Subject: small six-axis arm for our rental fleet

Hello,

We rent automation to small workshops that load lathes, pack and test parts. We need a compact six-axis industrial arm that stands on a table, 600 a year. The people who use it change every few weeks, and few are gentle.

It must carry 4 kg, gripper included, at 580 mm reach from shoulder to wrist centre. The load's centre can lie 50 mm in front of the tool face. Every joint should reach 250°/s, and the base should turn through at least 300°. We want it to return to a point within ±0.05 mm. If power fails, the arm must stay where it is.

Our cabinets run on single-phase 230 V and feed six 200 V servo axes with 24 V brake outputs. Rated motor power may total 1.2 kW.

The arm may weigh 25 kg and be 220 mm across its body when parked facing forwards, because arms stand side by side. Our tables have four M10 threads on a 134 mm square and two 6 mm dowels, 144 mm apart across the arm. Tools fit ISO 9409-1-31.5-4-M5. Grippers need two 4 mm air lines and eight 24 V wires near the wrist.

Expect dust, oil mist and wiping down. Nothing outside may snag. Sooner or later somebody drives a joint into its end at full speed. We will change cheap parts after that, but we don't want to lose the structure, gearing or wiring. Arms also wait in store for up to six months without power, and must still know their position afterwards.

Our fitters have hand tools and no measuring machine. They should be able to renew worn drive parts and set the joints true again.

We aim to pay about €9,000 for each arm, without the cabinet.

Regards,
Fleet manager

**Design reasoning**

**What 4 kg asks of each joint**

I allow 70 mm from the wrist centre to the tool face. The load's centre is then at worst 580 + 70 + 50 = 700 mm from the shoulder, which makes 4 × 9.81 × 0.70 = 27.5 N m. I estimate that the links beyond the shoulder add about 30 N m, so axis 2 must hold some 57 N m. Axis 3 holds 4 × 9.81 × 0.42 = 16.5 N m from the load, and about 25 with its links. Axis 5 holds 4 × 9.81 × 0.12 = 4.7 N m and a little for the wrist itself.

Repeatability settles the gearing. A planetary gearhead with 3 arcmin of backlash would let the tool face wander 650 × 0.00087 = 0.57 mm. I take strain wave reducers, rated 63, 28 and 5.4 N m on axes 2, 3 and 5. The motors turn at 5000 rpm at most, so 250°/s allows no ratio above 5000 × 6 / 250 = 120:1. I use 80:1 on axes 1, 2, 4 and 5, 100:1 on axis 3 and 50:1 on axis 6. The slowest joint then reaches 300°/s.

At the shoulder a 200 W motor gives 0.64 N m at 3000 rpm, or 51 N m after 80:1, which is too little. A 400 W motor gives 102 N m before losses. The reducer is now the limit, so the amplifiers must cap the torque. The set is 400, 400, 200, 100, 50 and 50 W. Each motor has a spring-applied brake; the one on axis 2 must hold 57 / 80 = 0.7 N m.

**Getting a motor and a joint into 220 mm**

The obvious shoulder has its motor in line with the reducer. The reducer's seat lies 54 mm from the middle and the motor is 120 mm long, so the motor would end at least 174 mm out. With 98 mm on the other side, that makes 272 mm. I lay the motor across the turret instead, 110 mm below the axis, and join the two by a toothed belt. The body is then 196 mm wide. At peak torque the belt carries 137 / 80 = 1.7 N m on a 22.3 mm pitch radius, or 77 N before losses, which is light work for a 9 mm belt. The elbow and wrist bend follow the same scheme. All belts run 1:1 on one tooth form, and axes 1 to 3 all use 28 teeth. Axis 6 is driven directly, since its 74 mm motor fits in the wrist body and the cap behind it.

A single-sided shoulder would be narrower still, but its leads would need a hollow reducer or a path outside, where they snag. At the shoulder, elbow and wrist bend I fork one link round the next. One cheek carries the drive. The other carries a ball bearing on a hollow steel stub, 50 mm across at the shoulder, and the leads pass through the stub. That bearing floats along its axis, so it doesn't fight the reducer's own. Axes 1 and 4 have no second cheek, so there the reducers are hollow, with bores of 21 and 14 mm.

**Leads that wind instead of twisting**

Good robot cores bear about ±360° of twist a metre. Axis 2 swings ±110°, which as pure twist needs 110 / 360 = 0.31 m of straight lead. The whole shoulder is 0.196 m wide. So the bundle winds round a 54 mm drum on the stub, like a clock's spring. Its middle lies 34 mm from the axis, and over the range the drum pays out 34 × 3.84 = 131 mm. The elbow and wrist have drums of 40 and 30 mm.

Axes 1 and 4 have no such pocket, and there the bundle does twist. With a slack loop in the base, about 0.5 m of lead between two clamps takes 170 / 0.5 = ±340°/m. With a coil in the forearm's root, about 0.54 m takes 190 / 0.54 = ±352°/m. That is close to the cores' limit, and I want a life test before release.

**Running into the end**

A stop finger on the shoulder's stub would be compact, but the lever is too short. I put polyurethane bumpers in the crotch of the turret, where the upper arm itself lands. I estimate 70 J and 17 kN at full speed and load. The front pair acts 84 mm from the axis; at 30 mm the same moment would need 48 kN. The elbow has bumpers too. Under the turret a pin pushes a sliding ring against one of two long buffers, which gives some 23 mm of squeeze without taking it out of the range. At the wrist a finger meets polyurethane rings on steel posts.

**Six castings and eight covers at 600 a year**

The links are closed, curved boxes with walls of 4 to 5 mm. Milling them from solid wastes most of the block and cannot reach the inside. Die casting asks for six dies with moving cores that 600 arms a year hardly repay at this price. I choose A356 sand castings, cored where the shape needs it and heat treated to T6, and machine only the seats and holes. Both seats of a fork are bored in line, and those of a hub are bored from one reamed 8 mm hole.

The covers are ABS, 2.5 mm thick and injection moulded. One mould serves both sides of the forearm. Small feet stop each cover 1 mm off its casting and squeeze a 1.5 mm foam gasket by a third. Lip seals close axes 1, 4 and 6. Plates, brackets and saddles are laser-cut steel, which needs no tooling. Stubs, pulleys and the tool flange are turned. Motors, reducers, bearings and connectors are bought.

**Putting it together, and taking it apart on hire**

The arm is built from the base up. Reducer 1 is bolted to the turret on the bench, and the two go into the base together. The upper arm, elbow housing and wrist body are each set between their cheeks, and the reducer and stub come in from the two sides. The forearm goes in as the turret does, with reducer 4 already on it. The harness is tested on the bench and threaded with its plugs on. It is clamped with every joint at mid travel.

Belts 2, 3 and 5 lie under covers and are tensioned by a jack bolt; belts 1 and 4 have an eccentric bush. Belt 4 is the awkward one, because the forearm's leads must be drawn back through the reducer first. With belt 2, 3, 4 or 5 off, no brake holds the links beyond it, so the tool comes off and the arm is first put where they can't fall. For belt 2 the upper arm goes forward to the end of its range, with the forearm level. As the belt slackens, the arm settles the last 3 mm onto the front bumpers, which lets the wrist down by 3 × 560 / 84 = 20 mm. For belts 3, 4 and 5 the forearm and wrist hang straight down. If a fault keeps the arm from these poses, a second fitter must hold the links; at the wrist of the stretched arm that takes 30 / 0.58 = 52 N. To set zero on axes 2, 3 and 5, a 4 mm pin goes through a hole in the cheek into the link. Axes 1 and 4 take a 6 mm key in two slots, and axis 6 a gauge across two holes.

A 3.4 Ah cell keeps the encoders' turn counts. Six months at 0.5 mA takes 4380 × 0.0005 = 2.2 Ah.

**Check against the request**

- 4 kg at 580 mm: the reach is 280 + 300 mm, met. Holding torque isn't shown yet: 57 of 63, 25 of 28 and about 5.0 of 5.4 N m leave too little room for estimated link masses. The links' moments must be worked out from the model before release, and a joint that comes out over its rating needs lighter links or a larger reducer. Acceleration is to be tested.
- 250°/s: met by ratio, 300°/s at the slowest joint; to be tested under load.
- Base turn of 300°: met, 340°.
- ±0.05 mm: to be tested.
- Staying put without power: a brake on every motor; holding is to be tested.
- 1.2 kW from the 230 V cabinet: met, the ratings add up to 1200 W.
- 25 kg: about 21 kg estimated, to be weighed.
- 220 mm width: met, 196 mm.
- Table, tool face, air and wires: met, with four 11 mm holes on a 134 mm square, two 6 mm dowel holes 144 mm apart, four M5 threads on a 31.5 mm circle, two 4 mm unions and an eight-pole socket. The outlets are sunk in the top of the forearm, 146 mm behind the wrist centre.
- Dust, oil mist and wiping: to be tested. Nothing of the arm's own hangs outside except the plugs at the rear of the base; the gripper's tubes and cable run outside from the forearm on. These can snag, so that need is missed with a gripper on. They need a close sleeve with slack for axis 5 only, and the controller must keep axis 6 to the turn that this sleeve bears. At 41 mm from the axis, 120° of axis 5 takes 41 × 2.09 = 86 mm of slack; how the sleeve takes that up without a loose loop, and what turn it then bears, has to be worked out with the gripper.
- Full-speed crash: missed in part. The shoulder's stops put 17 × 84 = 1430 N m of tilt on reducer 1 at the front and 17 × 117 = 1990 N m at the rear, more than its output bearing is rated for, and the castings come near yield locally. After such a crash the bumpers are changed, the reducers checked and the zeros gauged. The shoulder needs softer stops with a longer stroke, worked out from the 70 J and what reducer 1 and the castings bear, at the cost of some swing. On axes 1, 3 and 5 survival isn't shown: what their stops put on the reducers and castings has to be worked out, then tried at full speed. Axes 4 and 6 have only the controller's limits. Axis 4 needs a sliding stop like axis 1's, or a missed limit tears its leads; axis 6 turns no leads of the arm's own, but a missed limit there can tear the gripper's tubes and cable, which are then changed.
- Six months in store: met by calculation with a new cell, 2.2 of 3.4 Ah; the same cell does not last a second six months, so a fresh one goes in before each long wait.
- Hand-tool service: to be tested. Belts, motors and zeros need hand tools and the gauges, with belt 4 as the slow job; the pressed-on wear sleeves of axes 1 and 4 need more, so the fitters' kit holds a driving cup for each, for 115 and 70 mm, beside the gauges.
- €9,000: not costed. Sand castings, stock motors, shared pulleys and laser-cut plates serve it.

**Open points**

Still to be done, and not in the model that follows:

- Holding up release: the softer stops of axis 2, the stop of axis 4, the life test of the leads through axes 1 and 4, and the sums, tests, weighing and costing that the check leaves open.
- Due before the first hire: the sleeve and the limit on axis 6 that goes with it.

design.py (build123d, millimetres) builds the pieces and their assembly, and ends with product, the parts list, where each made piece names the folder of its shop programs. Its other words: bodies: what moves as one, the first standing still; joins: how the copies of a body hold; joints: a tree, each at 0 in the pose drawn; couples: gears, screws, belts and cables; cables: drawn only; order: each copy with the way it comes from, and how far; show: about six seconds of the product at work; stands: false if it is held, hung or bolted down; mounted: what a wall, door or bench holds; carries: the load of its use; yearly: how many are made in a year; spec: the ratings, loads, sizes and flows of such a product; drives: what moves each axis; tools: tool points with their payload. Part 1 of 4:

FILE: design.py
"""Six-axis industrial arm, 4 kg at 580 mm: cast links, moulded covers, strain wave reducers and belt-driven AC servos."""

import math
from bisect import bisect
from collections import defaultdict, namedtuple
from contextlib import contextmanager
from functools import cache
from itertools import accumulate

from build123d import *


# ---------------------------------------------------------------- axes
SHOULDER_HEIGHT = 350
UPPER_ARM = 280
ELBOW_OFFSET = 10
FOREARM = 300
FLANGE_REACH = 70
LEAN = 12
PAYLOAD = 4

# Faces of a link, each with its normal pointing out: belts run on the drive side, cables on the idle side.
DRIVE = Plane.XZ
IDLE = Plane((0, 0, 0), x_dir=(-1, 0, 0), z_dir=(0, 1, 0))
FRONT = Plane.YZ
REAR = Plane((0, 0, 0), x_dir=(0, -1, 0), z_dir=(-1, 0, 0))
TOP = Plane.XY
UNDER = Plane((0, 0, 0), x_dir=(1, 0, 0), z_dir=(0, 0, -1))

# ---------------------------------------------------------------- castings and covers
WALL = 4.5
STOCK = 1.5  # on cast faces that are machined
DRAFT = 1.3  # the links lean in from their parting by this
LEAD_IN = 0.5
CHEEK_EDGE = 4
CROTCH = 8
BOSS = 10  # round a cover screw
COVER_WALL = 2.5
COVER_FLOOR = 3  # under a screw's head
NOTCH = 6.4
NOTCH_WALL = 1.8
COVER_FOOT = 4.8  # round each screw a cover stands on the casting, which locates its gasket and sets the squeeze
GASKET = 1.5  # closed-cell foam, squeezed to the seam's gap
SEAM_GAP = 1

# A link's outer body. Each row: station along it, back and front, half width, and how full the section is (2 an ellipse, 5 nearly square).
Form = namedtuple("Form", "along start end count rows")
BARREL = "barrel"
TURRET_FORM = Form("z", 13, BARREL, 36, (
    (-139, -91, 88, 96, 3.8, 2.15), (-125, -90, 87, 96, 3.8, 2.2), (-105, -86, 80, 96, 3.9, 2.6), (-80, -80, 68, 96, 4.2, 3.5),
    (-55, -74, 64, 97, 4.5, 4.4), (-28, -68, 66, 98, 4.8, 5), (0, -64, 67, 98, 4.8, 5)))
WAIST_FORM = Form("z", BARREL, None, 24, (
    (0, -60, 60, 43.5, 4.5), (30, -58, 54, 43.5, 4.5, 5), (60, -59, 44.5, 43.5, 4.6, 5.6), (90, -67, 41, 43.5, 4.2, 5.6),
    (120, -72, 36, 43.5, 4, 5.2), (150, -67, 31, 43.5, 4, 4.4), (172, -60, 22, 43.5, 4)))
FORK_FORM = Form("z", BARREL, BARREL, 36, ((154, -69, 37, 96, 5), (200, -65, 40, 96, 5), (245, -56, 49, 94, 5), (280, -52, 52, 94, 5)))
ELBOW_FORM = Form("x", 13, None, 28, (
    (-61, -53, 46, 40, 4), (-35, -56, 50, 43, 4), (0, -57.5, 52, 43.5, 4), (22, -56.5, 53, 43.5, 3.8),
    (38, -49, 53, 43.5, 3.1), (56, -37, 53, 43.2, 2.3), (78, -33, 53, 43, 2), (112, -33, 53, 43, 2)))
FOREARM_FORM = Form("x", None, BARREL, 36, (
    (106, -43, 43, 43, 2), (126, -43, 43, 43.2, 2), (136, -43, 43, 47, 2.3), (146, -43, 43, 53.5, 2.9), (157, -42.5, 42.5, 59.5, 3.5),
    (176, -41, 41, 64, 4.4), (200, -38, 38, 65, 5), (232, -36, 36, 65, 5), (268, -39, 39, 65, 5), (300, -41, 41, 65, 5)))
WRIST_FORM = Form("x", 10, None, 20, (
    (-34, -30, 30, 31, 3.6), (-18, -34, 34, 33.5, 4), (0, -36, 36, 33.5, 4), (18, -35, 35, 33.5, 3.4), (33, -34, 34, 34, 2.1), (45, -34, 34, 34, 2)))

# ---------------------------------------------------------------- bought units
# A power plug has six poles in two rows; encoder and user plugs are round, with noses of two sizes. None goes into another's socket.
# The small and the round plugs pass the guide tube of axis 4 and the wrist's sleeve, one after the other.
Plug = namedtuple("Plug", "name body corner nose depth pitch amps")
LARGE_PLUG = Plug("Motor plug", body=(14, 10), corner=1, nose=(12.6, 8.4), depth=7, pitch=4.2, amps=9)
SMALL_PLUG = Plug("Small motor plug", body=(9.4, 7), corner=1.5, nose=(8.4, 5.4), depth=5, pitch=3, amps=5)
ROUND_PLUG, ENCODER_NOSE, USER_NOSE, ROUND_NOSE_DEPTH, PLUG_LENGTH, PLUG_GRIP = 7, 5, 5.6, 3.5, 7, 0.04
# In-line sockets, screwed down by their ears: length, width and height, and the ears' distance from the middle.
Socket = namedtuple("Socket", "length width height ears")
HARNESS_SOCKET, LEAD_SOCKET, SOCKET_EAR = Socket(14, 36, 28, (-22, 22)), Socket(12, 11, 10, (10,)), (8, 2)
HARNESS_PLUG = Plug("Harness plug", body=(36, 23), corner=1, nose=(33.6, 21), depth=7, pitch=4.2, amps=9)
# The 40 frame motors are the short kind that is sold for robot wrists.
Servo = namedtuple("Servo", "watts frame corners pilot pcd screw shaft shaft_length stator brake encoder cap flat plug plug_pitch grams")
SERVO_400 = Servo(400, frame=60, corners=80, pilot=50, pcd=70, screw=5, shaft=14, shaft_length=30, stator=66, brake=32, encoder=22, cap=50, flat=16, plug=LARGE_PLUG, plug_pitch=20, grams=(750, 250, 330, 90))
SERVO_200 = SERVO_400._replace(watts=200, stator=50, grams=(490, 180, 330, 90))
SERVO_100 = Servo(100, frame=40, corners=53, pilot=30, pcd=46, screw=3, shaft=8, shaft_length=20, stator=46, brake=22, encoder=16, cap=36, flat=8, plug=SMALL_PLUG, plug_pitch=18, grams=(270, 75, 150, 45))
SERVO_50 = SERVO_100._replace(watts=50, stator=36, shaft_length=16, grams=(185, 50, 150, 45))
SERVO_PILOT = 2.5
SERVO_THREAD = 8  # in the flange, and in the end of the 50 W motor's shaft

# Cup reducers: the flange is fixed, and the output face lies "reach" behind the flange's seat. Those of axes 3 and 5 are the ultra-flat kind.
# A belt-driven one has its own input shaft in two ball bearings: the outside of the one in its hub, of the one in its lid, and their width.
Cup = namedtuple("Cup", "size ratio flange thick pcd count screw pilot reach output output_pcd output_count output_screw hub cover shaft shaft_end bearings grams")
REDUCER_2 = Cup(25, 80, flange=107, thick=10, pcd=96, count=8, screw=5, pilot=86, reach=36, output=58, output_pcd=42, output_count=8, output_screw=6, hub=14, cover=15, shaft=14, shaft_end=30, bearings=(21, 24, 5), grams=(1080, 380, 290))
REDUCER_3 = Cup(20, 100, flange=79, thick=9, pcd=71, count=6, screw=4, pilot=63, reach=21, output=48, output_pcd=27, output_count=6, output_screw=5, hub=11, cover=15, shaft=14, shaft_end=30, bearings=(19, 24, 5), grams=(470, 120, 130))
REDUCER_5 = Cup(14, 80, flange=60, thick=6, pcd=53, count=6, screw=3, pilot=46, reach=11, output=31, output_pcd=22, output_count=8, output_screw=3, hub=6.5, cover=9, shaft=8, shaft_end=19, bearings=(13, 14, 3.5), grams=(200, 55, 45))
REDUCER_6 = Cup(11, 50, flange=48, thick=6, pcd=42, count=4, screw=3, pilot=35, reach=13, output=24, output_pcd=13, output_count=4, output_screw=3, hub=6, cover=6, shaft=12, shaft_end=6, bearings=None, grams=(105, 35, 25))
END_WALL = 1.5  # of the wave generator of axis 6, which a screw draws onto the end of the motor's shaft
OUTPUT_PROUD = 3
OUTPUT_RECESS = 2

# Hollow reducers: the small ring is fixed, and the large flange is the output.
Hollow = namedtuple("Hollow", "size ratio ring pcd count screw pilot length flange thick output_pcd output_count output_pilot shaft bore shaft_end grams")
REDUCER_1 = Hollow(20, 80, ring=70, pcd=62, count=8, screw=4, pilot=54, length=30, flange=92, thick=17, output_pcd=83, output_count=8, output_pilot=67, shaft=30, bore=21, shaft_end=22, grams=(460, 600, 290))
REDUCER_4 = Hollow(14, 80, ring=54, pcd=44, count=6, screw=3, pilot=36, length=28, flange=70, thick=15, output_pcd=63, output_count=8, output_pilot=48, shaft=20, bore=14, shaft_end=38, grams=(270, 290, 130))
RING_PILOT, RING_THREAD, OUTPUT_PILOT = 5, 9, 2
TUBE_FLANGE = OUTPUT_PILOT + 0.5

PITCH = {3: 0.5, 4: 0.7, 5: 0.8, 6: 1, 8: 1}  # M8 is the fine thread of the bulkhead fittings
CLEARANCE = {3: 3.4, 4: 4.5, 5: 5.5, 6: 6.6}
HEAD = {3: 5.5, 4: 7, 5: 8.5, 6: 10}

# ---------------------------------------------------------------- belt stages, HTD 5M, 1:1
BELT_PITCH, BELT_BACK, BELT_TOOTH, PITCH_LINE = 5, 1.7, 3, 0.57
GROOVE_DEPTH, GROOVE_ROOT, GROOVE_FLARE, GROOVE_TIP = 2.2, 1.6, 6, 0.48  # the HTD 5M groove: a round root, flanks that open by 6 degrees, round tips
Wheel = namedtuple("Wheel", "teeth face rim")
LARGE_WHEEL, MIDDLE_WHEEL, SMALL_WHEEL = Wheel(28, 10, 1.5), Wheel(20, 7, 1.5), Wheel(16, 7, 1.5)
# Each pulley has one rim, and the two of a stage have theirs on opposite sides: the belt slides off an open end.
Stage = namedtuple("Stage", "wheel belt lift")  # belt length; where the teeth begin, over the motor's flange
STAGE_1, STAGE_2, STAGE_3 = Stage(LARGE_WHEEL, 270, 8.5), Stage(LARGE_WHEEL, 360, 16.5), Stage(LARGE_WHEEL, 390, 16.5)
STAGE_4, STAGE_5 = Stage(MIDDLE_WHEEL, 175, 7.5), Stage(SMALL_WHEEL, 280, 10)
KEY, KEY_LENGTH, KEY_SEAT, KEYWAY = 5, 10, 3, 2.3  # DIN 6885 for a 14 shaft
SHAFT_FLAT, SHAFT_SPARE = 0.5, 2.5  # a hollow shaft stands this far out of its pulley

# Motor plates: x points at the reducer, and corners are (x, y, radius)
PLATE, SLIDE, BEND_RADIUS = 3, 3, 2
LUG_AT, LUG_WIDTH, LUG_HEIGHT, JACK_HEIGHT, JACK_LENGTH, JACK_PIN_AT = 40, 12, 15, 10, 20, 50
Plate = namedtuple("Plate", "servo corners slots screw window")
LARGE_PLATE = Plate(SERVO_400, ((33, 42, 4), (-6, 42, 4), (-31, 29.5, 4), (-31, -29.5, 4), (-6, -42, 4), (33, -42, 4)), ((1, 36.5), (24, 36.5), (1, -36.5), (24, -36.5)), 4, (66, 63))
SMALL_PLATE = Plate(SERVO_50, ((33, 21, 4), (-33, 21, 4), (-33, -21, 4), (33, -21, 4)), ((27, 14), (27, -14), (-27, 14), (-27, -14)), 3, (46, 43))
ROLL_PLATE = Plate(SERVO_100, ((68, 21, 4), (-20, 21, 4), (-20, -21, 4), (-6, -21, 2), (-2, -32, 3), (12, -32, 3), (12, -21, 2), (68, -21, 4)), ((61, 16), (61, -16), (5, -27)), 4, None)
ROLL_PLATE_GAP = 20  # open at one end, so that the plate comes off the harness
PIN, PIN_LENGTH, PIN_PRESS = 6, 24, 0.03
# Belts 1 and 4 are tensioned by an eccentric bush at the plate's edge, turned to a set torque from the side of the plate's screws.
ECCENTRIC, ECCENTRIC_HEX, ECCENTRIC_HEIGHT = 12, 10, 7
ECCENTRIC_1, ECCENTRIC_4 = (LARGE_PLATE.corners[0][0] + ECCENTRIC / 2, LARGE_PLATE.slots[0][1]), (ROLL_PLATE.corners[5][0] + ECCENTRIC / 2, ROLL_PLATE.slots[2][1])

# ---------------------------------------------------------------- forks
# Stops of axes 2 and 3: 2 to 3 mm past the end of its range the link itself lands on bumpers of polyurethane, Shore 70 D, in the crotch of its fork.
# At full speed, load and reach a shoulder pair takes 70 J in 7 mm, at 17 kN; an elbow bumper takes 19 J in 4 to 5 mm, at 7.5 kN or less
BUMPER, LONG_BUMPER, SHORT_BUMPER, BUMPER_FLOOR, BUMPER_SEAT = 16, 24, 14, 6, 20  # the seat leaves it room to bulge
# The foot (x, z), the tilt from z toward x, each bumper's y, and the outline of the cast block behind them.
Stop = namedtuple("Stop", "foot tilt length sides block")
SHOULDER_STOPS = (Stop((56.5, -93.5), 19, LONG_BUMPER, (-13, 13), ((43, -76), (43, -99), (49, -105), (49, -150), (55, -150), (55, -108), (76, -108), (76, -76))),
                  Stop((-72, -130.5), -23, LONG_BUMPER, (-13, 13), ((-95, -110), (-95, -155), (-42, -155), (-58, -139), (-58, -127), (-62, -110))))
ELBOW_STOPS = (Stop((26.5, 155.5), 57, SHORT_BUMPER, (0,), ((19, 175), (15.5, 147), (32, 135), (45, 135), (45, 175))),
               Stop((-58, 189), -14, LONG_BUMPER, (0,), ((-72, 200), (-72, 171), (-47.5, 179), (-46.5, 186), (-36, 200))))
# Half widths: gap between the cheeks, the drive's seat, the idle cheek's floor, the seam. "slant" is the belt's angle from x.
# Cover screws are (x, z, way of the notch); the cable clamp lies at (radius, angle) from the axis.
Fork = namedtuple("Fork", "form axis gap seat floor seam crotch reducer stage plate slant screws clamp stops")
SHOULDER = Fork(TURRET_FORM, (0, 0), gap=46, seat=54, floor=50, seam=66, reducer=REDUCER_2, stage=STAGE_2, plate=LARGE_PLATE, slant=96,
                crotch=((-125, -148), (-56, -111, 20), (-21, -76, 13), (40, -69, 13), (70, -100, 20), (125, -140), (125, 90), (-125, 90)),
                screws=((36, 46.5, 55), (58, -24, 0), (59.5, -106.5, 15), (-5, 58.5, 100), (-59, -24, 170), (-75, -108, 175)), clamp=(82, 245), stops=SHOULDER_STOPS)
ELBOW = Fork(FORK_FORM, (0, UPPER_ARM), gap=46, seat=54, floor=50, seam=64, reducer=REDUCER_3, stage=STAGE_3, plate=LARGE_PLATE, slant=82.5,
             crotch=((-100, 176), (-50, 198, 16), (14.5, 190, 10), (62, 113), (62, 350), (-100, 350)),
             screws=((39, 302, 30), (35, 217, 0), (23, 130, -30), (-39, 302, 150), (-54, 217, 170), (-60, 140, 200)), clamp=(66, 251), stops=ELBOW_STOPS)
WRIST = Fork(FOREARM_FORM, (FOREARM, 0), gap=36, seat=41, floor=40.5, seam=50, reducer=REDUCER_5, stage=STAGE_5, plate=SMALL_PLATE, slant=0,
             crotch=((220, 60), (246, 17, 13), (246, -17, 13), (220, -60), (360, -60), (360, 60)),
             screws=((334.5, 0, 0), (262, 30.5, 90), (262, -30.5, -90), (176, 31.5, 90), (176, -31.5, -90)), clamp=(85, 180), stops=())
# A bulkhead in the upper arm backs the two spots that meet the shoulder's bumpers: its height and tilt, its thickness, and its window
BULKHEAD_AT, BULKHEAD_TILT, BULKHEAD, BULKHEAD_WINDOW = 96.5, 14, 7, ((16, 34, 20), (-52, 34, 12), (-52, -34, 12), (16, -34, 20))
FLANGE_ROOM, FLANGE_ROOM_CORNER, FLANGE_ROOM_DEPTH = (65, 62), 6, 10  # milled in the window of motor 3, whose flange slides in the crotch's wall
FOREARM_PANEL = 64  # the flat of the forearm's covers
FOREARM_LAND = 0.8  # their rim ends in an upright land, where the slope at the root would leave a feather edge
WAIST_BLEND = 12
SKIRT = -151  # underside of the turret, from axis 2
NECK, NECK_FACE = 115, -165

# Idle side of each fork: a hollow stub, clocked by two dowels, in a floating ball bearing that a retainer holds on it
Stub = namedtuple("Stub", "seat opening flange thick pcd count screw dowel bearing shim bore retainer_pcd zero")
STUB_2 = Stub(41, opening=53, flange=70, thick=5, pcd=62, count=6, screw=4, dowel=(5, 12), bearing=(50, 72, 12), shim=62, bore=34, retainer_pcd=42, zero=90)
STUB_3 = Stub(41, opening=37, flange=52, thick=4, pcd=45, count=6, screw=3, dowel=(4, 10), bearing=(35, 55, 10), shim=45, bore=22, retainer_pcd=29, zero=0)
STUB_5 = Stub(32, opening=29, flange=43, thick=3, pcd=36, count=4, screw=3, dowel=(3, 8), bearing=(25, 47, 8), shim=35, bore=13, retainer_pcd=19, zero=20)
STUB_PILOT, SHIM, RETAINER, RETAINER_RIM = 3, 1, 2, 5
# The retainers are the drums of the harness's service loops. The bundle leaves a drum by a window and is tied to it twice. Diameter; the first tie's
# angle, and the second's from it; the bundle's middle there, off the drum and over its foot; its depth and width; the window's ends, from that tie, and its sill
Drum = namedtuple("Drum", "d angle apart off level bundle window sill")
DRUMS = {STUB_2: Drum(54, angle=75, apart=30, off=7, level=19, bundle=(13, 13), window=(40, 125), sill=10),
         STUB_3: Drum(40, angle=155, apart=30, off=5.5, level=21, bundle=(12.5, 12), window=(80, 180), sill=10),
         STUB_5: Drum(30, angle=210, apart=50, off=3, level=8, bundle=(6, 3), window=(80, 200), sill=4)}
DRUM_WALL, DRUM_EDGE, DRUM_SCREWS = 2, 0.4, (45, 135, 225, 300)  # at shoulder and elbow one screw is out of step, so a drum goes on one way only
TIE_WIDTH, TIE_THICK, TIE_HEAD, TIE_BEND, TIE_HOLE = 3.6, 1, (4, 6, 5), 4, 4.2
DOWEL_PLAY = 0.1  # the pilot alone centres a stub; its dowels are tight in the link and have this play in the flange
SLEEVE_WALL, COLLAR, COLLAR_DEPTH = 1, 0.8, 1  # the sleeve that lines a stub; its collar is clamped under the retainer
# At the zero of axes 2, 3 and 5 a gauge pin passes a reamed hole in the idle cheek into one in the link, so the zero lies in the two castings.
# The holes lie this far outside the bearing, at the stub's angle "zero"; a plug closes the cheek's
ZERO_PIN, ZERO_PIN_AT, ZERO_DEPTH, ZERO_PLUG, ZERO_PLUG_HEAD = 4, 5.5, 4.5, (4.2, 5), (6, 0.8)
SWING_2, SWING_5 = 110, 120
# Under the wrist's retainer lies a stop finger, which a tenon that lies off centre drives; the tenon ends short of the finger's top
TENON, TENON_HEIGHT, FINGER_WIDTH, FINGER_REACH, FINGER_PLAY = (-3.5, 2), 1.7, 12, 27.5, 0.1
POST, POST_HEIGHT, POST_SCREW, POST_OFFSET = 9, 5, 5, 5  # at the wrist a steel post takes the blow
BUFFER, BUFFER_HEIGHT, OVERRUN = 14, 4.5, 1.5  # the polyurethane ring on it
# A guard on the two posts holds their rings down, and keeps the wrist's service loop off the stop. It fills the cover, and is notched for its bosses and the zero plug
GUARD, GUARD_FRONT, GUARD_TAIL, GUARD_GAP = 1, 31.5, (62, 26.5), 1  # its radius about the axis; its length behind the axis, and half its width there
Saddle = namedtuple("Saddle", "inside span")
LARGE_SADDLE, SMALL_SADDLE = Saddle(19, 34), Saddle(10, 25)
SADDLE_SHEET, SADDLE_WIDTH, SADDLE_FOOT, SADDLE_BEND, SADDLE_SINK = 1, 8, 4, 1.5, 3  # its seat lies this far under the seam
WRAPS = {"Large wrap": (17, 20), "Elbow wrap": (14, 20), "Small wrap": (6, 11.6)}  # foam, wound on the leads until it overfills its saddle
# Slit rubber bushes that grip the leads: in the elbow housing and in the wrist's sleeve
BUSHES, BUSH_SQUEEZE = {"Elbow bush": (13.2, 21, 6), "Wrist bush": (6, 12, 6)}, 1
# The coil of axis 4 is tied to a bar across the forearm's drive side: the bar's place and width, the ties' heights, the bundle's depth and width
TIE_BAR_AT, TIE_BAR, COIL_TIES, COIL_BUNDLE = 153, 10, (-2, -10), (10.8, 10.4)
LEAD_SOCKETS_AT, LEAD_SOCKETS_APART = 192, 12  # in the forearm, for the two leads of motor 6

# ---------------------------------------------------------------- base
FOOT, FOOT_THICK, FOOT_CORNER, FOOT_HOLES, FOOT_BOLT, FOOT_DOWELS = 160, 20, 7, 134, 11, 144
PLINTH, PLINTH_HEIGHT = 168, 24  # round, and flush with the foot's sides
COLUMN, BASE_HEIGHT, BASE_WALL, BASE_DRAFT = 142, 197, 5, 1  # the column tapers by its draft
BOX_BACK, BOX_WIDTH, BOX_BOTTOM, BOX_TOP, BOX_CORNER, BOX_EDGE, BOX_BLEND, FOOT_BLEND = 125, 108, 6, 180, 9, 8, 14, 5
DECK = SHOULDER_HEIGHT + NECK_FACE - REDUCER_1.length
DECK_THICK = 7
SEAL_1 = (NECK, 125, 6)
# The lips of axes 1 and 4 run on hard sleeves. These are 0.05 to 0.1 tight on their h8 lands, and go on with retaining compound
WEAR_WALL, WEAR_WIDTH, WEAR_PRESS = 0.3, 10, 0.1
# The stop of axis 1: a pin under the turret meets the dog of an open steel ring, which slides in a track and squeezes one of two buffers against
# the track's end. A buffer, polyurethane of Shore 70 D, takes the 65 J of full speed, load and reach in 23 mm, at 4.6 kN, and then fills the track.
# A steel cover, which a snap ring holds down and a dowel clocks, shuts ring and buffers in; the pin passes 1.5 over it
STOP_RADIUS, STOP_PIN, STOP_PIN_OUT = 51, (8, 30), 6.5
TRACK_RADIUS, TRACK_WIDTH, TRACK_FLOOR, TRACK_DEPTH, TRACK_PLAY, TRACK_WALL, SHELF = 55, 12, 164, 11, 0.2, 2, 5
TRACK_END, BUFFER_END, RING_END, DOG_SLOT = 16, 14.8, 104, 35  # the ends are degrees from the front; the slot reaches so many from the rear
BASE_BUFFER, RING_PLATE, DOG_RADIUS, DOG_STEPS = (9.5, 10), 20, 57.5, ((16, 13.5), (7, 19.5))  # each step's length and height
TRACK_COVER, COVER_DOWEL, SNAP_RING, SNAP_GROOVE = 2, (4, 10), (4, 2), 125
WELL, TRACK_TOP = 2 * TRACK_RADIUS + TRACK_WIDTH, TRACK_FLOOR + TRACK_DEPTH
TRACK_BORE = WELL - 2 * TRACK_WIDTH - 2 * TRACK_WALL
HEAD_ROOM = 1.5  # this bore is milled so far under the heads of reducer 1's output screws, which turn in it
TRACK_BORE_FLOOR = DECK + REDUCER_1.length - REDUCER_1.thick - REDUCER_1.screw - HEAD_ROOM
ZERO_KEY, ZERO_LUG, ZERO_SLOT_AT = 6, (16, 16), 66  # at the zero of axis 1, and of axis 4, a gauge key enters a slot in both links
LEDGE, LEDGE_THICK, LEDGE_GAP, LEDGE_SPAN = 130, 10, 63, (-16, 47)  # motor 1 hangs under it
BRACKET_SEAT, BRACKET_END, BRACKET_SCREWS = 108, 43.5, ((39, 7), (39, -7))  # holds the harness under axis 1
BRACKET_LEG, BRACKET_CLAMP = 12, (20, 33, 48)  # its leg hangs beside the axis, with a saddle at this place on its outer face
BRACKET_WIDTH, HARNESS_SOCKET_AT = 52, 26  # the harness's socket hangs under the bracket
HATCH_CENTRE, HATCH, HATCH_REBATE, BOTTOM_PLATE, BOTTOM_SHEET = -28, (144, 87), (151, 94), (166, 106), 2
HATCH_SCREWS = tuple((x, way * y) for x, y in ((-106.5, 32), (-40, 49.5), (30, 49.5)) for way in (1, -1))
PANEL_SEAT, PANEL_CENTRE, PANEL, PANEL_OPENING, PANEL_REBATE, PANEL_FRAME = 120, 92, (82, 152), (60, 134), (68, 142), 9
PANEL_SCREWS = tuple((u, v) for u in (-36.5, 36.5) for v in (-64, 0, 64))
# MIL-DTL-38999 series II receptacles, screwed from inside so that nothing stands under the plugs' rings. Contacts are (circle, count)
Shell = namedtuple("Shell", "size at flange holes body barrel pin contacts")
POWER_SHELL = Shell(24, (0, 45.5), flange=39.7, holes=34.9, body=35, barrel=38.1, pin=1.6, contacts=((27, 18), (18, 12), (9, 6)))
SIGNAL_SHELL = Shell(16, (0, -28), flange=31, holes=24.6, body=22, barrel=25.4, pin=0.8, contacts=((17, 24), (12, 18), (7, 12)))
EARTH_AT, SITE_EARTH_AT, LUG_THICK, LUG_REACH, LUG_BARREL = (25, 59), (-25, 59), 0.8, 8.5, 6.5
PANEL_UNIONS = ((-24, 9), (24, 9))
BOARD, BOARD_THICK, BOARD_AT, BOARD_SCREWS, STANDOFF = (30, 52), 1.6, 8, ((0, 8), (0, -12)), 12  # passes the opening with its leads plugged
# Sockets on the board: x, y and the way that they face. A new cell is plugged in before the old one comes off
ENCODER_SOCKETS = ((11.5, -5, 0), (11.5, 19.4, 0), (-11.5, 19.4, 180), (-11.5, 7.2, 180), (-11.5, -5, 180), (11.5, 7.2, 0))
INPUT_SOCKET, CELL_SOCKETS = (0, -22.5, -90), ((11.5, -14.7, 0), (-11.5, -14.7, 180))
CELL, CELL_LENGTH, CELL_AT, CLIP_AT, CLIP_WALL, CLIP_SCREW = 17, 50, -55, 21, 1.5, 14

# ---------------------------------------------------------------- elbow housing, forearm root and wrist
CAP_SEAM = 45
CAP_SCREWS = ((31, 36, 45), (-31, 36, 135), (31, -42, -45), (-31, -42, -135))
ROLL_WALL, ROLL_SEAT, ROLL_MOTOR = 52, 59, 16  # along the forearm from axis 3
CLAMP_SEAT, CLAMP_AT, CLAMP_PLATE, CLAMP_SCREWS = 36, (-15, 10), (32, 26), ((-29.5, 3), (-29.5, 17))  # holds the harness between axes 3 and 4; seen from the rear
ROLL_SEAM = 108
ROLL_SLOT = 41.5  # floor of the zero slots on the idle side of the seam
ROLL_FACE = ROLL_SEAT + REDUCER_4.length
SEAL_4 = (70, 78, 5)
SERVICE_AT, SERVICE_SEAT, SERVICE_PITCH, SERVICE_POCKET, SERVICE_WALL = 154, 38, 14, (15, 43), 5  # air and signal outlets, sunk flush in the top of the forearm
WRIST_WALL, WRIST_FACE, WRIST_BORE = 4, 41, 55
WRIST_SEAM, WRIST_SCREWS = 30, ((22.5, 22.5, 45), (-22.5, 22.5, 135), (22.5, -22.5, -45), (-22.5, -22.5, -135))  # a cap over the plugs of motor 6
NOSE, NOSE_TIP, NOSE_FROM, NOSE_CONE, NOSE_TO, NOSE_PCD = 68, 58, 45, 53, 63, 61
ZERO_6, ZERO_6_AT = 3, (0, 26.5)  # at the zero of axis 6 a gauge spans this hole in the nose and the flange's pin hole
ADAPTER_WEB = 6
SEAL_6 = (40, REDUCER_6.flange, 4)
O_RING = (32, 1.5)
TOOL, TOOL_PCD, TOOL_SCREW, TOOL_PIN, TOOL_RECESS, TOOL_RECESS_DEPTH = 40, 31.5, 5, 5, 20, 3  # ISO 9409-1-31.5-4-M5
TOOL_THICK = 10
WEB = {REDUCER_2: 9, REDUCER_3: 6, REDUCER_5: 5}  # of a hub, under the output screws
DATUM = 8  # a reamed hole through the web, from which both of a hub's seats are bored in line


# ---------------------------------------------------------------- lofted skins
def section(row, along, slope):
    """One outline of a link: two halves that meet on the parting plane y = 0 and lean in from it by slope."""
    station, back, front, half, full_back, full_front, square = row
    middle, depth = (back + front) / 2, (front - back) / 2
    lean = min(slope * half / depth, 0.5)
    quarters = []
    for way, full in ((1, full_front), (-1, full_back)):
        power = 2 + (full - 2) * square
        fine = [(math.cos(k * math.pi / 400) ** (2 / power) * (k < 200), math.sin(k * math.pi / 400) ** (2 / full)) for k in range(201)]
        run = [0, *accumulate(math.dist(a, b) for a, b in zip(fine, fine[1:]))]
        spots = [(min(bisect(run, s := run[-1] * k / 7), 200), s) for k in range(8)]
        unit = [[a + (b - a) * (s - run[i - 1]) / (run[i] - run[i - 1]) for a, b in zip(fine[i - 1], fine[i])] for i, s in spots]
        quarters.append(([(middle + way * depth * u * (1 - lean * v), half * v) for u, v in unit], run[-1] / 7))
    (ahead, step_ahead), (behind, step_behind) = quarters
    place = (lambda s, d, y: Vector(d, y, s)) if along == "z" else (lambda s, d, y: Vector(s, y, d))
    halves = []
    for side in (1, -1):
        points = [place(station, d, side * y) for d, y in ahead + behind[-2::-1]]
        ways = [place(0, -lean * depth, side * half) * step_ahead, place(0, -lean * depth, -side * half) * step_behind]
        halves.append(Edge.make_spline(points, ways, parameters=list(range(15)), scale=False))
    return Wire(halves)


def closing(row, way, edge):
    """Rows that close a link beyond row: a barrel about y, or (edge) a flat end with an edge of that radius."""
    station, back, front, half, full_back, full_front, _ = row
    middle, radius, full, rows = (back + front) / 2, (front - back) / 2, (full_back + full_front) / 2, []
    for angle in (8, 16, 24, 32, 40, 48, 56, 63, 70, 76, 81, 85):
        sin, cos = math.sin(math.radians(angle)), math.cos(math.radians(angle))
        if edge:
            less = edge * (1 - cos)
            rows.append((station + way * edge * sin, back + less, front - less, half - less, full_back, full_front, 1))
        else:
            rows.append((station + way * radius * sin, middle - radius * cos, middle + radius * cos, half * (1 - sin**full) ** (1 / full), full_back, full_front, cos**3))
    return rows


def evenly(rows, count):
    """Rows at even steps, on curves that pass through the given ones and never overshoot them."""
    steps = [math.hypot(b[0] - a[0], max(abs(v - u) for u, v in zip(a[1:4], b[1:4]))) for a, b in zip(rows, rows[1:])]
    rates = [[(v - u) / h for u, v in zip(a, b)] for a, b, h in zip(rows, rows[1:], steps)]
    slopes = [rates[0], *([2 * p * q / (p + q) if p * q > 0 else 0 for p, q in zip(a, b)] for a, b in zip(rates, rates[1:])), rates[-1]]
    out = []
    for i in range(count):
        s, k = i * sum(steps) / (count - 1), 0
        while k < len(steps) - 1 and s > steps[k]:
            s, k = s - steps[k], k + 1
        t, h = s / steps[k], steps[k]
        out.append([(1 + 2 * t) * (1 - t) ** 2 * a + t * (1 - t) ** 2 * h * p + t * t * (3 - 2 * t) * b + t * t * (t - 1) * h * q for a, b, p, q in zip(rows[k], rows[k + 1], slopes[k], slopes[k + 1])])
    return out


@cache
def skin(form, wall=0):
    """The outer body of a link or, with wall, the room inside it."""
    rows = [(*row[:5], row[-1], 1) for row in form.rows]
    near = lambda rows, k: (rows[max(k - 1, 0)], rows[min(k + 1, len(rows) - 1)])
    slant = lambda a, b, i: math.hypot(1, (b[i] - a[i]) / (b[0] - a[0]))
    rows = [(r[0], *(r[i] + way * wall * slant(*near(rows, k), i) for i, way in ((1, 1), (2, -1), (3, -1))), *r[4:]) for k, r in enumerate(rows)]
    for way, end in ((-1, form.start), (1, form.end)):
        rows = rows[::way]
        if end:
            rows += closing(rows[-1], way, 0 if end == BARREL else max(end - wall, 1))
        elif wall:
            rows[-1] = (rows[-1][0] + way * wall / 4, *rows[-1][1:])
        rows = rows[::way]
    rows = evenly(rows, form.count)
    steep = [min(max(slant(*near(rows, k), 1), slant(*near(rows, k), 2)), 6) for k in range(len(rows))]
    return Solid.make_loft([section(row, form.along, math.tan(math.radians(DRAFT)) * s) for row, s in zip(rows, steep)])


# ---------------------------------------------------------------- patterns, outlines and machined features
def ring(pcd, count, start=0):
    return [polar(pcd / 2, start + 360 * k / count) for k in range(count)]


def polar(radius, angle, about=(0, 0)):
    return (about[0] + radius * math.cos(math.radians(angle)), about[1] + radius * math.sin(math.radians(angle)))


def arc(radius, start, end):
    return Edge.make_three_point_arc(*(polar(radius, angle) for angle in (start, (start + end) / 2, end)))


def laid(points, at, angle):
    """Points of a pattern, turned by angle and moved to at."""
    return [(*polar(p[1], angle + 90, polar(p[0], angle, at)), *p[2:]) for p in points]


def seen(face, points):
    """Points given as seen from the drive side, as seen on that face."""
    return [((-1 if face == IDLE else 1) * p[0], p[1]) for p in points]


def rectangle(size, radius, at=(0, 0)):
    return [(at[0] + u * size[0] / 2, at[1] + v * size[1] / 2, radius) for u, v in ((1, 1), (-1, 1), (-1, -1), (1, -1))]


def outline(corners):
    """A polygon whose corners (x, y, radius) are rounded."""
    with BuildSketch() as sketch:
        Polygon(*[c[:2] for c in corners], align=None)
        for corner in corners:
            if len(corner) > 2:
                fillet(sketch.vertices().sort_by_distance((*corner[:2], 0))[0], corner[2])
    face = sketch.face()
    return face if face.normal_at().Z > 0 else -face


def inset(corners, by):
    """The polygon, anticlockwise, with its sides moved in."""
    moved = []
    for before, corner, after in zip(corners[-1:] + corners[:-1], corners, corners[1:] + corners[:1]):
        a, b = ((Vector(*q[:2]) - Vector(*p[:2])).normalized() for p, q in ((before, corner), (corner, after)))
        shift = Vector(-a.Y - b.Y, a.X + b.X) * (by / (1 + a.dot(b)))
        moved.append((corner[0] + shift.X, corner[1] + shift.Y, *[r - by * math.copysign(1, a.cross(b).Z) for r in corner[2:]]))
    return moved


def revolved(*profile):
    """A solid of revolution about z through points (diameter, z)."""
    with BuildPart() as part:
        with BuildSketch(Plane.XZ):
            Polygon(*[(d / 2, z) for d, z in profile], align=None)
        revolve(axis=Axis.Z)
    return part.part


def place(shape, plane, points=((0, 0),), mode=Mode.ADD):
    with Locations(plane), Locations(*[tuple(p[:2]) for p in points]):
        add(shape, mode=mode)


def rod(plane, d, start, end, points=((0, 0),), mode=Mode.ADD):
    place(Solid.make_cylinder(d / 2, end - start), plane.offset(start), points, mode)


def prism(plane, corners, start, end, mode=Mode.ADD):
    place(Solid.extrude(outline(corners), (0, 0, end - start)), plane.offset(start), mode=mode)


Feature = namedtuple("Feature", "kind plane points name sizes")
FEATURES = []  # every machined feature notes itself here, in order, for the programs


def machined(kind, cutter, plane, points, name, **sizes):
    FEATURES.append(Feature(kind, plane, [tuple(p[:2]) for p in points], name, sizes))
    place(cutter, plane, points, Mode.SUBTRACT)


def faced(plane, name):
    """Takes off all that stands over the plane."""
    machined("face", Solid.make_box(900, 900, 100, Plane((-450, -450, 0))), plane, [(0, 0)], name)


def seat(plane, d, height, name, points=((0, 0),), cored=0):
    """A round flat seat, cleared up to height."""
    machined("seat", Solid.make_cylinder(d / 2, height), plane, points, name, d=d, height=height, cored=cored)


def pocket(plane, corners, height, name):
    machined("pocket", Solid.extrude(outline(corners), (0, 0, height)), plane, [(0, 0)], name, corners=corners, height=height)


def back_seat(plane, d, depth, through, name):
    """A seat for screw heads on the far side of a wall, reached through its bore."""
    machined("back seat", Solid.make_cylinder(d / 2, 4, Plane((0, 0, -depth - 4))), plane, [(0, 0)], name, d=d, depth=depth, through=through)


def bored(plane, d, depth, name, at=(0, 0), cored=0, fit=True):
    """A bore with a lead-in; H7 if it is a fit."""
    cutter = revolved((0, 0.2), (d + 2 * LEAD_IN + 0.4, 0.2), (d, -LEAD_IN), (d, -depth), (0, -depth))
    machined("bore", cutter, plane, [at], name, d=d, depth=depth, cored=cored, fit=fit)


def spigot(plane, d, length, outside, lead, name):
    """An h8 land with a lead-in of 30 degrees, and the shoulder behind it."""
    cutter = revolved((d - 2 * (lead + 0.2) * math.tan(math.radians(30)), 0.2), (outside, 0.2), (outside, -length), (d, -length), (d, -lead))
    machined("spigot", cutter, plane, [(0, 0)], name, d=d, length=length, outside=outside, lead=lead)


def track(plane, radius, width, end, height, name):
    """A groove round the axis that stops at the angle end on both sides of x."""
    with BuildSketch() as sketch:
        SlotArc(arc(radius, end, 360 - end), width)
    machined("track", Solid.extrude(sketch.face(), (0, 0, height)), plane, [(0, 0)], name, radius=radius, width=width, end=end, height=height)


def ring_groove(plane, d, width, through, name):
    """A groove for a snap ring, in the wall of a bore."""
    machined("ring groove", Solid.make_cylinder(d / 2, width), plane, [(0, 0)], name, d=d, width=width, through=through)


def zero_slot(plane, start, end, height, across=0):
    """A keyway along x for the gauge that sets an axis's zero."""
    pocket(plane, rectangle((abs(end - start), ZERO_KEY), ZERO_KEY / 2 - 0.1, ((start + end) / 2, across)), height, "zero slot")


def drill_point(d):
    return d / 2 * math.tan(math.radians(20))


def drilled(plane, d, depth, points, name):
    machined("drill", Solid.make_cylinder(d / 2, depth + 0.5, Plane((0, 0, -depth))), plane, points, name, d=d, depth=depth)


def reamed(plane, d, depth, points, name):
    drill = round(d - 0.2, 1)
    below = [(drill, -depth), (drill, -depth - 1), (0, -depth - 1 - drill_point(drill))]
    machined("ream", revolved((0, 0.2), (d, 0.2), (d, -depth), *below), plane, points, name, d=d, depth=depth)


def tapped(plane, m, depth, points, name, through=False):
    core, deeper = m - PITCH[m], depth + 2 * PITCH[m]
    below = [(0, -depth)] if through else [(core, -depth), (core, -deeper), (0, -deeper - drill_point(core))]
    machined("tap", revolved((0, 0.2), (m, 0.2), (m, -depth), *below), plane, points, name, m=m, depth=depth, through=through)


def end_draft(face, level):
    """All that lies beyond an end face once this is drafted both ways from y = 0."""
    rise, across = 150 * math.tan(math.radians(DRAFT)), face.z_dir.cross(Vector(0, 150, 0))
    corners = [face.z_dir * (level + out) + Vector(0, y, 0) - across for y, out in ((0, 0), (150, -rise), (150, 40), (-150, 40), (-150, -rise))]
    return Solid.extrude(Face(Wire.make_polygon(corners)), across * 2)


def shared_edges(shape, first, second):
    """The edges of shape along which two bodies cross."""
    return [e for e in shape.edges() if all(body.shells()[0].distance_to(e @ 0.5) < 1e-3 for body in (first, second))]


# ---------------------------------------------------------------- what the forks and hubs share
def centres(stage):
    return (stage.belt - stage.wheel.teeth * BELT_PITCH) / 2


def motor_at(fork):
    return polar(-centres(fork.stage), fork.slant, fork.axis)


def bearing_seat(stub):
    """Where the idle bearing begins: past the stub's flange and its screw heads."""
    return stub.seat + stub.thick + stub.screw + 1


def bearing_mouth(stub):
    return bearing_seat(stub) + stub.bearing[2]


def buffers(fork, stub):
    radius = stub.bearing[1] / 2 + POST_OFFSET
    angle = SWING_5 + OVERRUN + math.degrees(math.asin((BUFFER + FINGER_WIDTH) / 2 / radius))
    return [polar(radius, way * angle, fork.axis) for way in (1, -1)]


def bumper_seat(stop):
    """The plane that a stop's bumpers stand on, and their places on it."""
    x, z = polar(1, 90 - stop.tilt)
    return Plane((stop.foot[0], 0, stop.foot[1]), x_dir=(z, 0, -x), z_dir=(x, 0, z)), [(0, y) for y in stop.sides]


def zero_hole(stub, axis=(0, 0)):
    """As seen from the idle side."""
    return seen(IDLE, [polar(stub.bearing[1] / 2 + ZERO_PIN_AT, stub.zero, axis)])


def saddle_of(fork):
    return SMALL_SADDLE if fork is WRIST else LARGE_SADDLE


def saddle_screws(fork):
    return laid(ring(saddle_of(fork).span, 2, 90), polar(*fork.clamp, fork.axis), fork.clamp[1])


def saddle_level(fork):
    return fork.seam - SADDLE_SINK


def saddle_bed(fork, width, length=0):
    """The outline of the bar under a saddle, as seen from the idle side."""
    at = seen(IDLE, [polar(*fork.clamp, fork.axis)])[0]
    return laid(rectangle((width, length or saddle_of(fork).span + width), min(width / 2 - 0.5, 6)), at, 180 - fork.clamp[1])


def socket_bed(width, length):
    """The outline of the bar under the forearm's lead sockets, as seen from the idle side."""
    return rectangle((width, length), min(width / 2 - 0.5, 6), (-LEAD_SOCKETS_AT, 0))


def jack_pin(fork):
    return polar(JACK_PIN_AT, fork.slant, motor_at(fork))


@cache
def gap(fork):
    """The room between a fork's cheeks, rounded into its crotch."""
    with BuildPart() as part:
        prism(DRIVE, fork.crotch, -fork.gap, fork.gap)
        far = outline(fork.crotch[-2:] + fork.crotch[:1]).vertices().sort_by_distance((*fork.crotch[0], 0))[1:]
        floor = [e for e in part.edges() if abs(e.center().Y) > fork.gap - 0.01 and all(math.dist((v.X, v.Z), (f.X, f.Y)) > 1 for v in e.vertices() for f in far)]
        fillet(floor, CROTCH)
    return part.solid()


def forked(body, fork):
    with BuildPart() as part:
        add(body)
        add(gap(fork), mode=Mode.SUBTRACT)
        fillet(shared_edges(part, body, gap(fork)), CHEEK_EDGE)
    return part.solid()

def line_fork(fork, stub, reach):
    """Takes the cheeks, the crotch and their bosses out of a link's room; reach: the outline of the drive's wall."""
    prism(DRIVE, inset(list(fork.crotch), -WALL), -fork.floor, fork.seat, Mode.SUBTRACT)
    prism(DRIVE, reach, fork.gap, fork.seat + STOCK, Mode.SUBTRACT)
    prism(DRIVE, laid(rectangle(fork.plate.window, 5), motor_at(fork), fork.slant), fork.gap - 1, fork.seat + STOCK + 1)
    for face in (DRIVE, IDLE):
        rod(face, BOSS, fork.seam - 14, fork.seam + 30, seen(face, fork.screws), Mode.SUBTRACT)
    rod(IDLE, stub.bearing[1] + 2 * WALL, fork.gap, bearing_mouth(stub) + STOCK, seen(IDLE, [fork.axis]), Mode.SUBTRACT)
    rod(IDLE, BOSS, fork.gap + 0.5, bearing_mouth(stub) + STOCK, zero_hole(stub, fork.axis), Mode.SUBTRACT)
    for stop in fork.stops:
        half = max(stop.sides) + BUMPER_SEAT / 2 + 4
        prism(DRIVE, stop.block, -half, half, Mode.SUBTRACT)
    if fork is WRIST:  # its saddle stands on a bridge from wall to wall
        rod(IDLE, POST + 4, fork.gap + 0.5, bearing_mouth(stub) + STOCK, seen(IDLE, buffers(fork, stub)), Mode.SUBTRACT)
        prism(IDLE, saddle_bed(fork, SADDLE_WIDTH + 1, 90), fork.floor, saddle_level(fork) + STOCK, Mode.SUBTRACT)
    else:
        prism(IDLE, saddle_bed(fork, SADDLE_WIDTH + 1), fork.gap + 0.5, saddle_level(fork) + STOCK, Mode.SUBTRACT)
    rod(DRIVE, fork.reducer.pilot - 2 * STOCK, fork.gap - 1, fork.seam, [fork.axis])
    rod(IDLE, stub.bearing[1] - 2 * STOCK, fork.gap - 1, fork.seam + 2, seen(IDLE, [fork.axis]))


def machine_fork(fork, stub):
    reducer, cheek, clear = fork.reducer, fork.seat - fork.gap, fork.seam - fork.seat + 0.1
    floor, idle_axis = DRIVE.offset(fork.seat), seen(IDLE, [fork.axis])[0]
    faced(DRIVE.offset(fork.seam), "cover seam")
    seat(floor, reducer.flange + 0.6, clear, "reducer seat", [fork.axis], cored=reducer.pilot - 2 * STOCK)
    pocket(floor, laid(inset(list(fork.plate.corners), -1.5), motor_at(fork), fork.slant), clear, "motor plate seat")
    seat(floor, LUG_WIDTH + 6, clear, "room for the lug", [polar(LUG_AT - PLATE - 1, fork.slant, motor_at(fork)), jack_pin(fork)])
    bored(floor, reducer.pilot, cheek + 0.5, "reducer pilot", fork.axis, cored=reducer.pilot - 2 * STOCK)
    tapped(floor, reducer.screw, cheek + 0.5, laid(ring(reducer.pcd, reducer.count, 180 / reducer.count), fork.axis, fork.slant), "reducer screws", through=True)
    plate_screws = laid(fork.plate.slots, motor_at(fork), fork.slant)
    if fork is ELBOW:  # the crotch's wall passes behind one corner of motor 3 and behind the screw beside it
        pocket(floor.offset(-FLANGE_ROOM_DEPTH), laid(rectangle(FLANGE_ROOM, FLANGE_ROOM_CORNER), motor_at(fork), fork.slant), FLANGE_ROOM_DEPTH, "room for the motor's flange")
        tapped(floor, fork.plate.screw, cheek + 0.2, [plate_screws.pop()], "blind motor plate screw")
    tapped(floor, fork.plate.screw, cheek + 2, plate_screws, "motor plate screws")
    reamed(floor, PIN - PIN_PRESS, cheek + 0.5, [jack_pin(fork)], "jack pin")
    tapped(DRIVE.offset(fork.seam), 3, 7.5, fork.screws, "cover screws")
    mouth = bearing_mouth(stub)
    faced(IDLE.offset(fork.seam), "cover seam")
    seat(IDLE.offset(mouth), stub.bearing[1] + 2 * WALL + 1, STOCK + 0.5, "bearing boss", [idle_axis], cored=stub.bearing[1] - 2 * STOCK)
    seat(IDLE.offset(mouth - 1), ZERO_PLUG_HEAD[0] + 1, fork.seam - mouth + 1.1, "seat of the zero plug", zero_hole(stub, fork.axis))
    if fork is WRIST:
        seat(IDLE.offset(mouth), BUFFER + 2, STOCK + 0.5, "buffer seats", seen(IDLE, buffers(fork, stub)))
        tapped(IDLE.offset(mouth), POST_SCREW, 7.5, seen(IDLE, buffers(fork, stub)), "buffer screws")
    bored(IDLE.offset(mouth), stub.bearing[1], mouth - fork.gap + 0.5, "idle bearing", idle_axis, cored=stub.bearing[1] - 2 * STOCK)
    reamed(IDLE.offset(mouth - 1), ZERO_PIN, mouth - fork.gap - 0.5, zero_hole(stub, fork.axis), "zero hole")
    pocket(IDLE.offset(saddle_level(fork)), saddle_bed(fork, SADDLE_WIDTH + 5), STOCK + 0.5, "saddle seat")
    tapped(IDLE.offset(saddle_level(fork)), 3, 7, seen(IDLE, saddle_screws(fork)), "saddle screws", through=fork is WRIST)
    tapped(IDLE.offset(fork.seam), 3, 7.5, seen(IDLE, fork.screws), "cover screws")
    for stop in fork.stops:
        plane, points = bumper_seat(stop)
        seat(plane, BUMPER_SEAT, 14, "bumper seat", points)
        tapped(plane, 3, 7.5, points, "bumper screw")


def output_face(fork):
    return fork.seat - fork.reducer.reach


def line_hub(fork, stub):
    """Takes the reducer's cup and the stub's ring out of the room of the link that turns in a fork."""
    rod(DRIVE, fork.reducer.pilot + 2 + 2 * WALL, output_face(fork) - WEB[fork.reducer] - STOCK, fork.gap + 5, mode=Mode.SUBTRACT)
    rod(IDLE, stub.flange + 4, stub.seat - 2 * stub.screw, fork.gap + 5, mode=Mode.SUBTRACT)
    rod(IDLE, BOSS + 3, stub.seat - 2 * stub.screw, fork.gap + 5, zero_hole(stub), Mode.SUBTRACT)
    rod(IDLE, stub.opening - 2 * STOCK, stub.seat - 2 * stub.screw - 1, fork.gap + 12)


def output_screws(reducer):
    return ring(reducer.output_pcd, reducer.output_count, 180 / reducer.output_count)


def stub_screws(stub):
    return ring(stub.pcd, stub.count)


def stub_dowels(stub):
    return ring(stub.pcd, stub.count, 180 / stub.count)[1:3]


def machine_hub(fork, stub):
    reducer, face, web = fork.reducer, output_face(fork), WEB[fork.reducer]
    seat(DRIVE.offset(face + OUTPUT_RECESS), reducer.pilot + 2, fork.gap - face - OUTPUT_RECESS, "room for the reducer")
    bored(DRIVE.offset(face + OUTPUT_RECESS), reducer.output, OUTPUT_RECESS, "output pilot")
    drilled(DRIVE.offset(face), CLEARANCE[reducer.output_screw], web + STOCK + 0.5, output_screws(reducer), "output screws")
    seat(IDLE.offset(stub.seat), stub.flange + 2, fork.gap - stub.seat, "stub seat", cored=stub.opening - 2 * STOCK)
    bored(IDLE.offset(stub.seat), stub.opening, 2 * stub.screw + 0.5, "stub pilot", cored=stub.opening - 2 * STOCK)
    seat(IDLE.offset(web - face), stub.opening - 0.6, STOCK + 0.5, "seat of the output screws")
    reamed(IDLE.offset(web - face), DATUM, web + OUTPUT_RECESS + STOCK + 1, [(0, 0)], "datum hole")
    tapped(IDLE.offset(stub.seat), stub.screw, 2 * stub.screw + 0.5, stub_screws(stub), "stub screws", through=True)
    reamed(IDLE.offset(stub.seat), stub.dowel[0] - PIN_PRESS, 2 * stub.screw + 0.5, stub_dowels(stub), "stub dowels")
    reamed(IDLE.offset(fork.gap - 2.5), ZERO_PIN, ZERO_DEPTH, zero_hole(stub), "zero hole")


# ---------------------------------------------------------------- base
def column(wall, start, end):
    size = lambda z: COLUMN - 2 * wall - 2 * z * math.tan(math.radians(BASE_DRAFT))
    return revolved((0, start), (size(start), start), (size(end), end), (0, end))


def rear_box(wall, start):
    with BuildPart() as part:
        with BuildSketch(Plane.XY.offset(start)):
            with Locations((-(BOX_BACK - wall) / 2, 0)):
                RectangleRounded(BOX_BACK - wall, BOX_WIDTH - 2 * wall, BOX_CORNER + 3 - wall)
        extrude(amount=BOX_TOP - wall - start, taper=BASE_DRAFT)
        fillet(part.edges().group_by(Axis.Z)[-1], BOX_EDGE - wall)
    return part.solid()


@cache
def base_outside():
    post, box = column(0, -STOCK, BASE_HEIGHT + STOCK), rear_box(0, BOX_BOTTOM - STOCK)
    cove = COLUMN / 2 - PLINTH_HEIGHT * math.tan(math.radians(BASE_DRAFT))
    with BuildPart() as foot:
        with BuildSketch(Plane.XY.offset(-STOCK)):
            RectangleRounded(FOOT, FOOT, FOOT_CORNER)
        extrude(amount=PLINTH_HEIGHT + STOCK, taper=BASE_DRAFT)
        add(revolved((PLINTH, FOOT_THICK), (2 * FOOT, FOOT_THICK), (2 * FOOT, PLINTH_HEIGHT), (PLINTH - 3, PLINTH_HEIGHT)), mode=Mode.SUBTRACT)
    with BuildPart() as part:
        add([post, box])
        fillet([e for e in shared_edges(part, post, box) if e.center().Z > BOX_BOTTOM], BOX_BLEND)
        with BuildSketch(Plane.XZ):
            Polygon((cove - 1, PLINTH_HEIGHT - 1), (cove + FOOT_BLEND, PLINTH_HEIGHT - 1), (cove + FOOT_BLEND, PLINTH_HEIGHT + FOOT_BLEND + 3), (cove - 1, PLINTH_HEIGHT + FOOT_BLEND + 3), align=None)
            with Locations((cove + FOOT_BLEND + 2.3, PLINTH_HEIGHT + FOOT_BLEND + 2.6)):
                Circle(FOOT_BLEND + 3, mode=Mode.SUBTRACT)
        revolve(axis=Axis.Z)
        add(foot.part)
        with BuildSketch(Plane.XY.offset(BOX_TOP - 2)):
            with Locations((-ZERO_SLOT_AT - 3, 0)):
                RectangleRounded(*ZERO_LUG, 3)
        extrude(amount=BASE_HEIGHT + STOCK - BOX_TOP + 2, taper=BASE_DRAFT)
    return part.solid()


MOTOR_1 = (-centres(STAGE_1), 0)


@cache
def base_room():
    flange, under, shelf, cored = BOX_BOTTOM + PANEL_FRAME, DECK - DECK_THICK - STOCK, TRACK_FLOOR - SHELF, REDUCER_1.pilot - 2 * STOCK
    with BuildPart() as part:
        add([column(BASE_WALL, flange, TRACK_FLOOR), rear_box(BASE_WALL, flange)])
        add(revolved((0, under), (68, under), (75, DECK - 5), (100, DECK - 5), (108, shelf), (COLUMN - 8, shelf), (COLUMN - 8, BASE_HEIGHT), (0, BASE_HEIGHT)), mode=Mode.SUBTRACT)
        for way in (1, -1):
            prism(TOP, rectangle((LEDGE_SPAN[1] - LEDGE_SPAN[0], 40), 4, (MOTOR_1[0] + sum(LEDGE_SPAN) / 2, way * (LEDGE_GAP / 2 + 20))), LEDGE - STOCK, LEDGE + LEDGE_THICK, Mode.SUBTRACT)
        prism(REAR, rectangle((2 * BOX_WIDTH, 2 * BOX_TOP), 4, (0, PANEL_CENTRE)), PANEL_SEAT - PANEL_FRAME, BOX_BACK, Mode.SUBTRACT)
        prism(REAR, rectangle(PANEL_OPENING, 6, (0, PANEL_CENTRE)), PANEL_SEAT - PANEL_FRAME - 1, BOX_BACK + 2)
        prism(TOP, rectangle(HATCH, 8, (HATCH_CENTRE, 0)), -STOCK - 1, flange + 1)
        add(revolved((0, DECK - 10), (cored, DECK - 10), (cored, DECK + STOCK), (TRACK_BORE - 5, DECK + STOCK), (TRACK_BORE - 2 * STOCK, TRACK_TOP + STOCK),
                     (WELL - 2 * STOCK, TRACK_TOP + STOCK), (WELL - 2 * STOCK, BASE_HEIGHT + STOCK + 1), (0, BASE_HEIGHT + STOCK + 1)))
        with BuildSketch(Plane.XY.offset(TRACK_FLOOR + STOCK)):
            SlotArc(arc(TRACK_RADIUS - 0.2, TRACK_END, 360 - TRACK_END), TRACK_WIDTH - 2 * STOCK)
        extrude(amount=TRACK_DEPTH + 1, dir=(0, 0, 1))
        prism(TOP, rectangle((40, 26), 4, (BRACKET_SCREWS[0][0] + 14.5, 0)), BRACKET_SEAT - STOCK, BRACKET_SEAT + LEDGE_THICK, Mode.SUBTRACT)
    return part.solid()


def make_base():
    plate = rectangle((BOTTOM_PLATE[0] + 3, BOTTOM_PLATE[1] + 3), 10, (HATCH_CENTRE, 0))
    with BuildPart() as part:
        add(base_outside())
        add(base_room(), mode=Mode.SUBTRACT)
        faced(UNDER, "mounting face")
        pocket(UNDER.offset(-BOX_BOTTOM), plate, BOX_BOTTOM + 0.1, "bottom plate seat")
        pocket(UNDER.offset(-BOX_BOTTOM), rectangle((60, BOX_WIDTH + 24), 10, (-FOOT / 2 - 30.5, 0)), STOCK + 0.5, "underside of the box")
        pocket(UNDER.offset(-BOX_BOTTOM - SEAM_GAP), rectangle(HATCH_REBATE, 11, (HATCH_CENTRE, 0)), SEAM_GAP + 0.1, "bottom gasket rebate")
        seat(UNDER.offset(-BRACKET_SEAT), 50, STOCK + 0.5, "bracket seat", [(BRACKET_SCREWS[0][0] - 15, 0)])
        seat(UNDER.offset(-LEDGE), 50, STOCK + 0.5, "motor plate seat", [(MOTOR_1[0] + u, v) for u in (-4, 10, 24, 38) for v in (-21, 21)])
        drilled(UNDER, FOOT_BOLT, FOOT_THICK + 0.5, [p[:2] for p in rectangle((FOOT_HOLES, FOOT_HOLES), 0)], "M10 floor bolts")
        reamed(UNDER, PIN, 10, ring(FOOT_DOWELS, 2, 90), "floor dowels")
        tapped(UNDER.offset(-BOX_BOTTOM), 3, 6, HATCH_SCREWS, "bottom plate screws")
        tapped(UNDER.offset(-LEDGE), 4, LEDGE_THICK + 0.5, [(x, -y) for x, y in laid([*LARGE_PLATE.slots, ECCENTRIC_1], MOTOR_1, 0)], "motor plate screws", through=True)
        tapped(UNDER.offset(-BRACKET_SEAT), 4, LEDGE_THICK + 0.5, BRACKET_SCREWS, "bracket screws", through=True)
        faced(TOP.offset(BASE_HEIGHT), "top of the column")
        bored(TOP.offset(BASE_HEIGHT), SEAL_1[1], SEAL_1[2], "lip seal", cored=WELL - 2 * STOCK)
        seat(TOP.offset(TRACK_TOP), WELL, BASE_HEIGHT - SEAL_1[2] - TRACK_TOP, "well", cored=TRACK_BORE - 2 * STOCK)
        seat(TOP.offset(TRACK_BORE_FLOOR), TRACK_BORE, TRACK_TOP - TRACK_BORE_FLOOR, "room for the reducer", cored=TRACK_BORE - 5)
        track(TOP.offset(TRACK_FLOOR), TRACK_RADIUS, TRACK_WIDTH, TRACK_END, TRACK_DEPTH, "track of the stop ring")
        ring_groove(TOP.offset(TRACK_TOP + TRACK_COVER), SNAP_GROOVE, SNAP_RING[1] + 0.1, WELL, "snap ring groove")
        reamed(TOP.offset(TRACK_TOP), COVER_DOWEL[0] - PIN_PRESS, COVER_DOWEL[1] - TRACK_COVER, [(TRACK_RADIUS - 2, 0)], "track cover dowel")
        zero_slot(TOP.offset(BASE_HEIGHT - 3), -ZERO_SLOT_AT, -ZERO_SLOT_AT - ZERO_LUG[0], 3.5)
        seat(TOP.offset(DECK), REDUCER_1.ring + 2, STOCK + 0.5, "reducer seat", cored=REDUCER_1.pilot - 2 * STOCK)
        bored(TOP.offset(DECK), REDUCER_1.pilot, DECK_THICK + STOCK + 0.5, "reducer pilot", cored=REDUCER_1.pilot - 2 * STOCK)
        back_seat(TOP.offset(DECK), REDUCER_1.pcd + 10, DECK_THICK, REDUCER_1.pilot, "seat of the reducer screws")
        drilled(TOP.offset(DECK), CLEARANCE[REDUCER_1.screw], DECK_THICK + 0.5, ring(REDUCER_1.pcd, REDUCER_1.count, 22.5), "reducer screws")
        pocket(REAR.offset(PANEL_SEAT), rectangle((PANEL[0] + 2, PANEL[1] + 2), 7, (0, PANEL_CENTRE)), BOX_BACK - PANEL_SEAT + 0.1, "connector plate seat")
        pocket(REAR.offset(PANEL_SEAT - SEAM_GAP), rectangle(PANEL_REBATE, 9, (0, PANEL_CENTRE)), SEAM_GAP + 0.1, "connector gasket rebate")
        tapped(REAR.offset(PANEL_SEAT), 3, 6, laid(PANEL_SCREWS, (0, PANEL_CENTRE), 0), "connector plate screws")
    return part.part


# ---------------------------------------------------------------- turret, about axis 2
@cache
def turret_skin(wall=0):
    return (skin(TURRET_FORM, wall) - end_draft(UNDER, -SKIRT - wall)).solid()


@cache
def turret_outside():
    with BuildPart() as part:
        add(forked(skin(TURRET_FORM), SHOULDER))
        add(end_draft(UNDER, -SKIRT), mode=Mode.SUBTRACT)
        rod(TOP, NECK + 2 * STOCK, NECK_FACE - 4, SKIRT + 3)
    return part.solid()


@cache
def turret_room():
    with BuildPart() as part:
        add(turret_skin(WALL))
        add(revolved((0, NECK_FACE + 7), (64, NECK_FACE + 7), (72, NECK_FACE + 10), (88, NECK_FACE + 10), (NECK - 10, SKIRT + WALL + 2), (0, SKIRT + WALL + 2)))
        rod(TOP, 2 * STOP_PIN[0], NECK_FACE, NECK_FACE + STOP_PIN[1] - 1, [(STOP_RADIUS, 0)], Mode.SUBTRACT)
        prism(TOP, rectangle((40, 2 * ZERO_KEY + 2), 4, (-ZERO_SLOT_AT - 16, 0)), SKIRT, SKIRT + WALL + 2, Mode.SUBTRACT)
        line_fork(SHOULDER, STUB_2, rectangle((300, 400), 5))
    return part.solid()
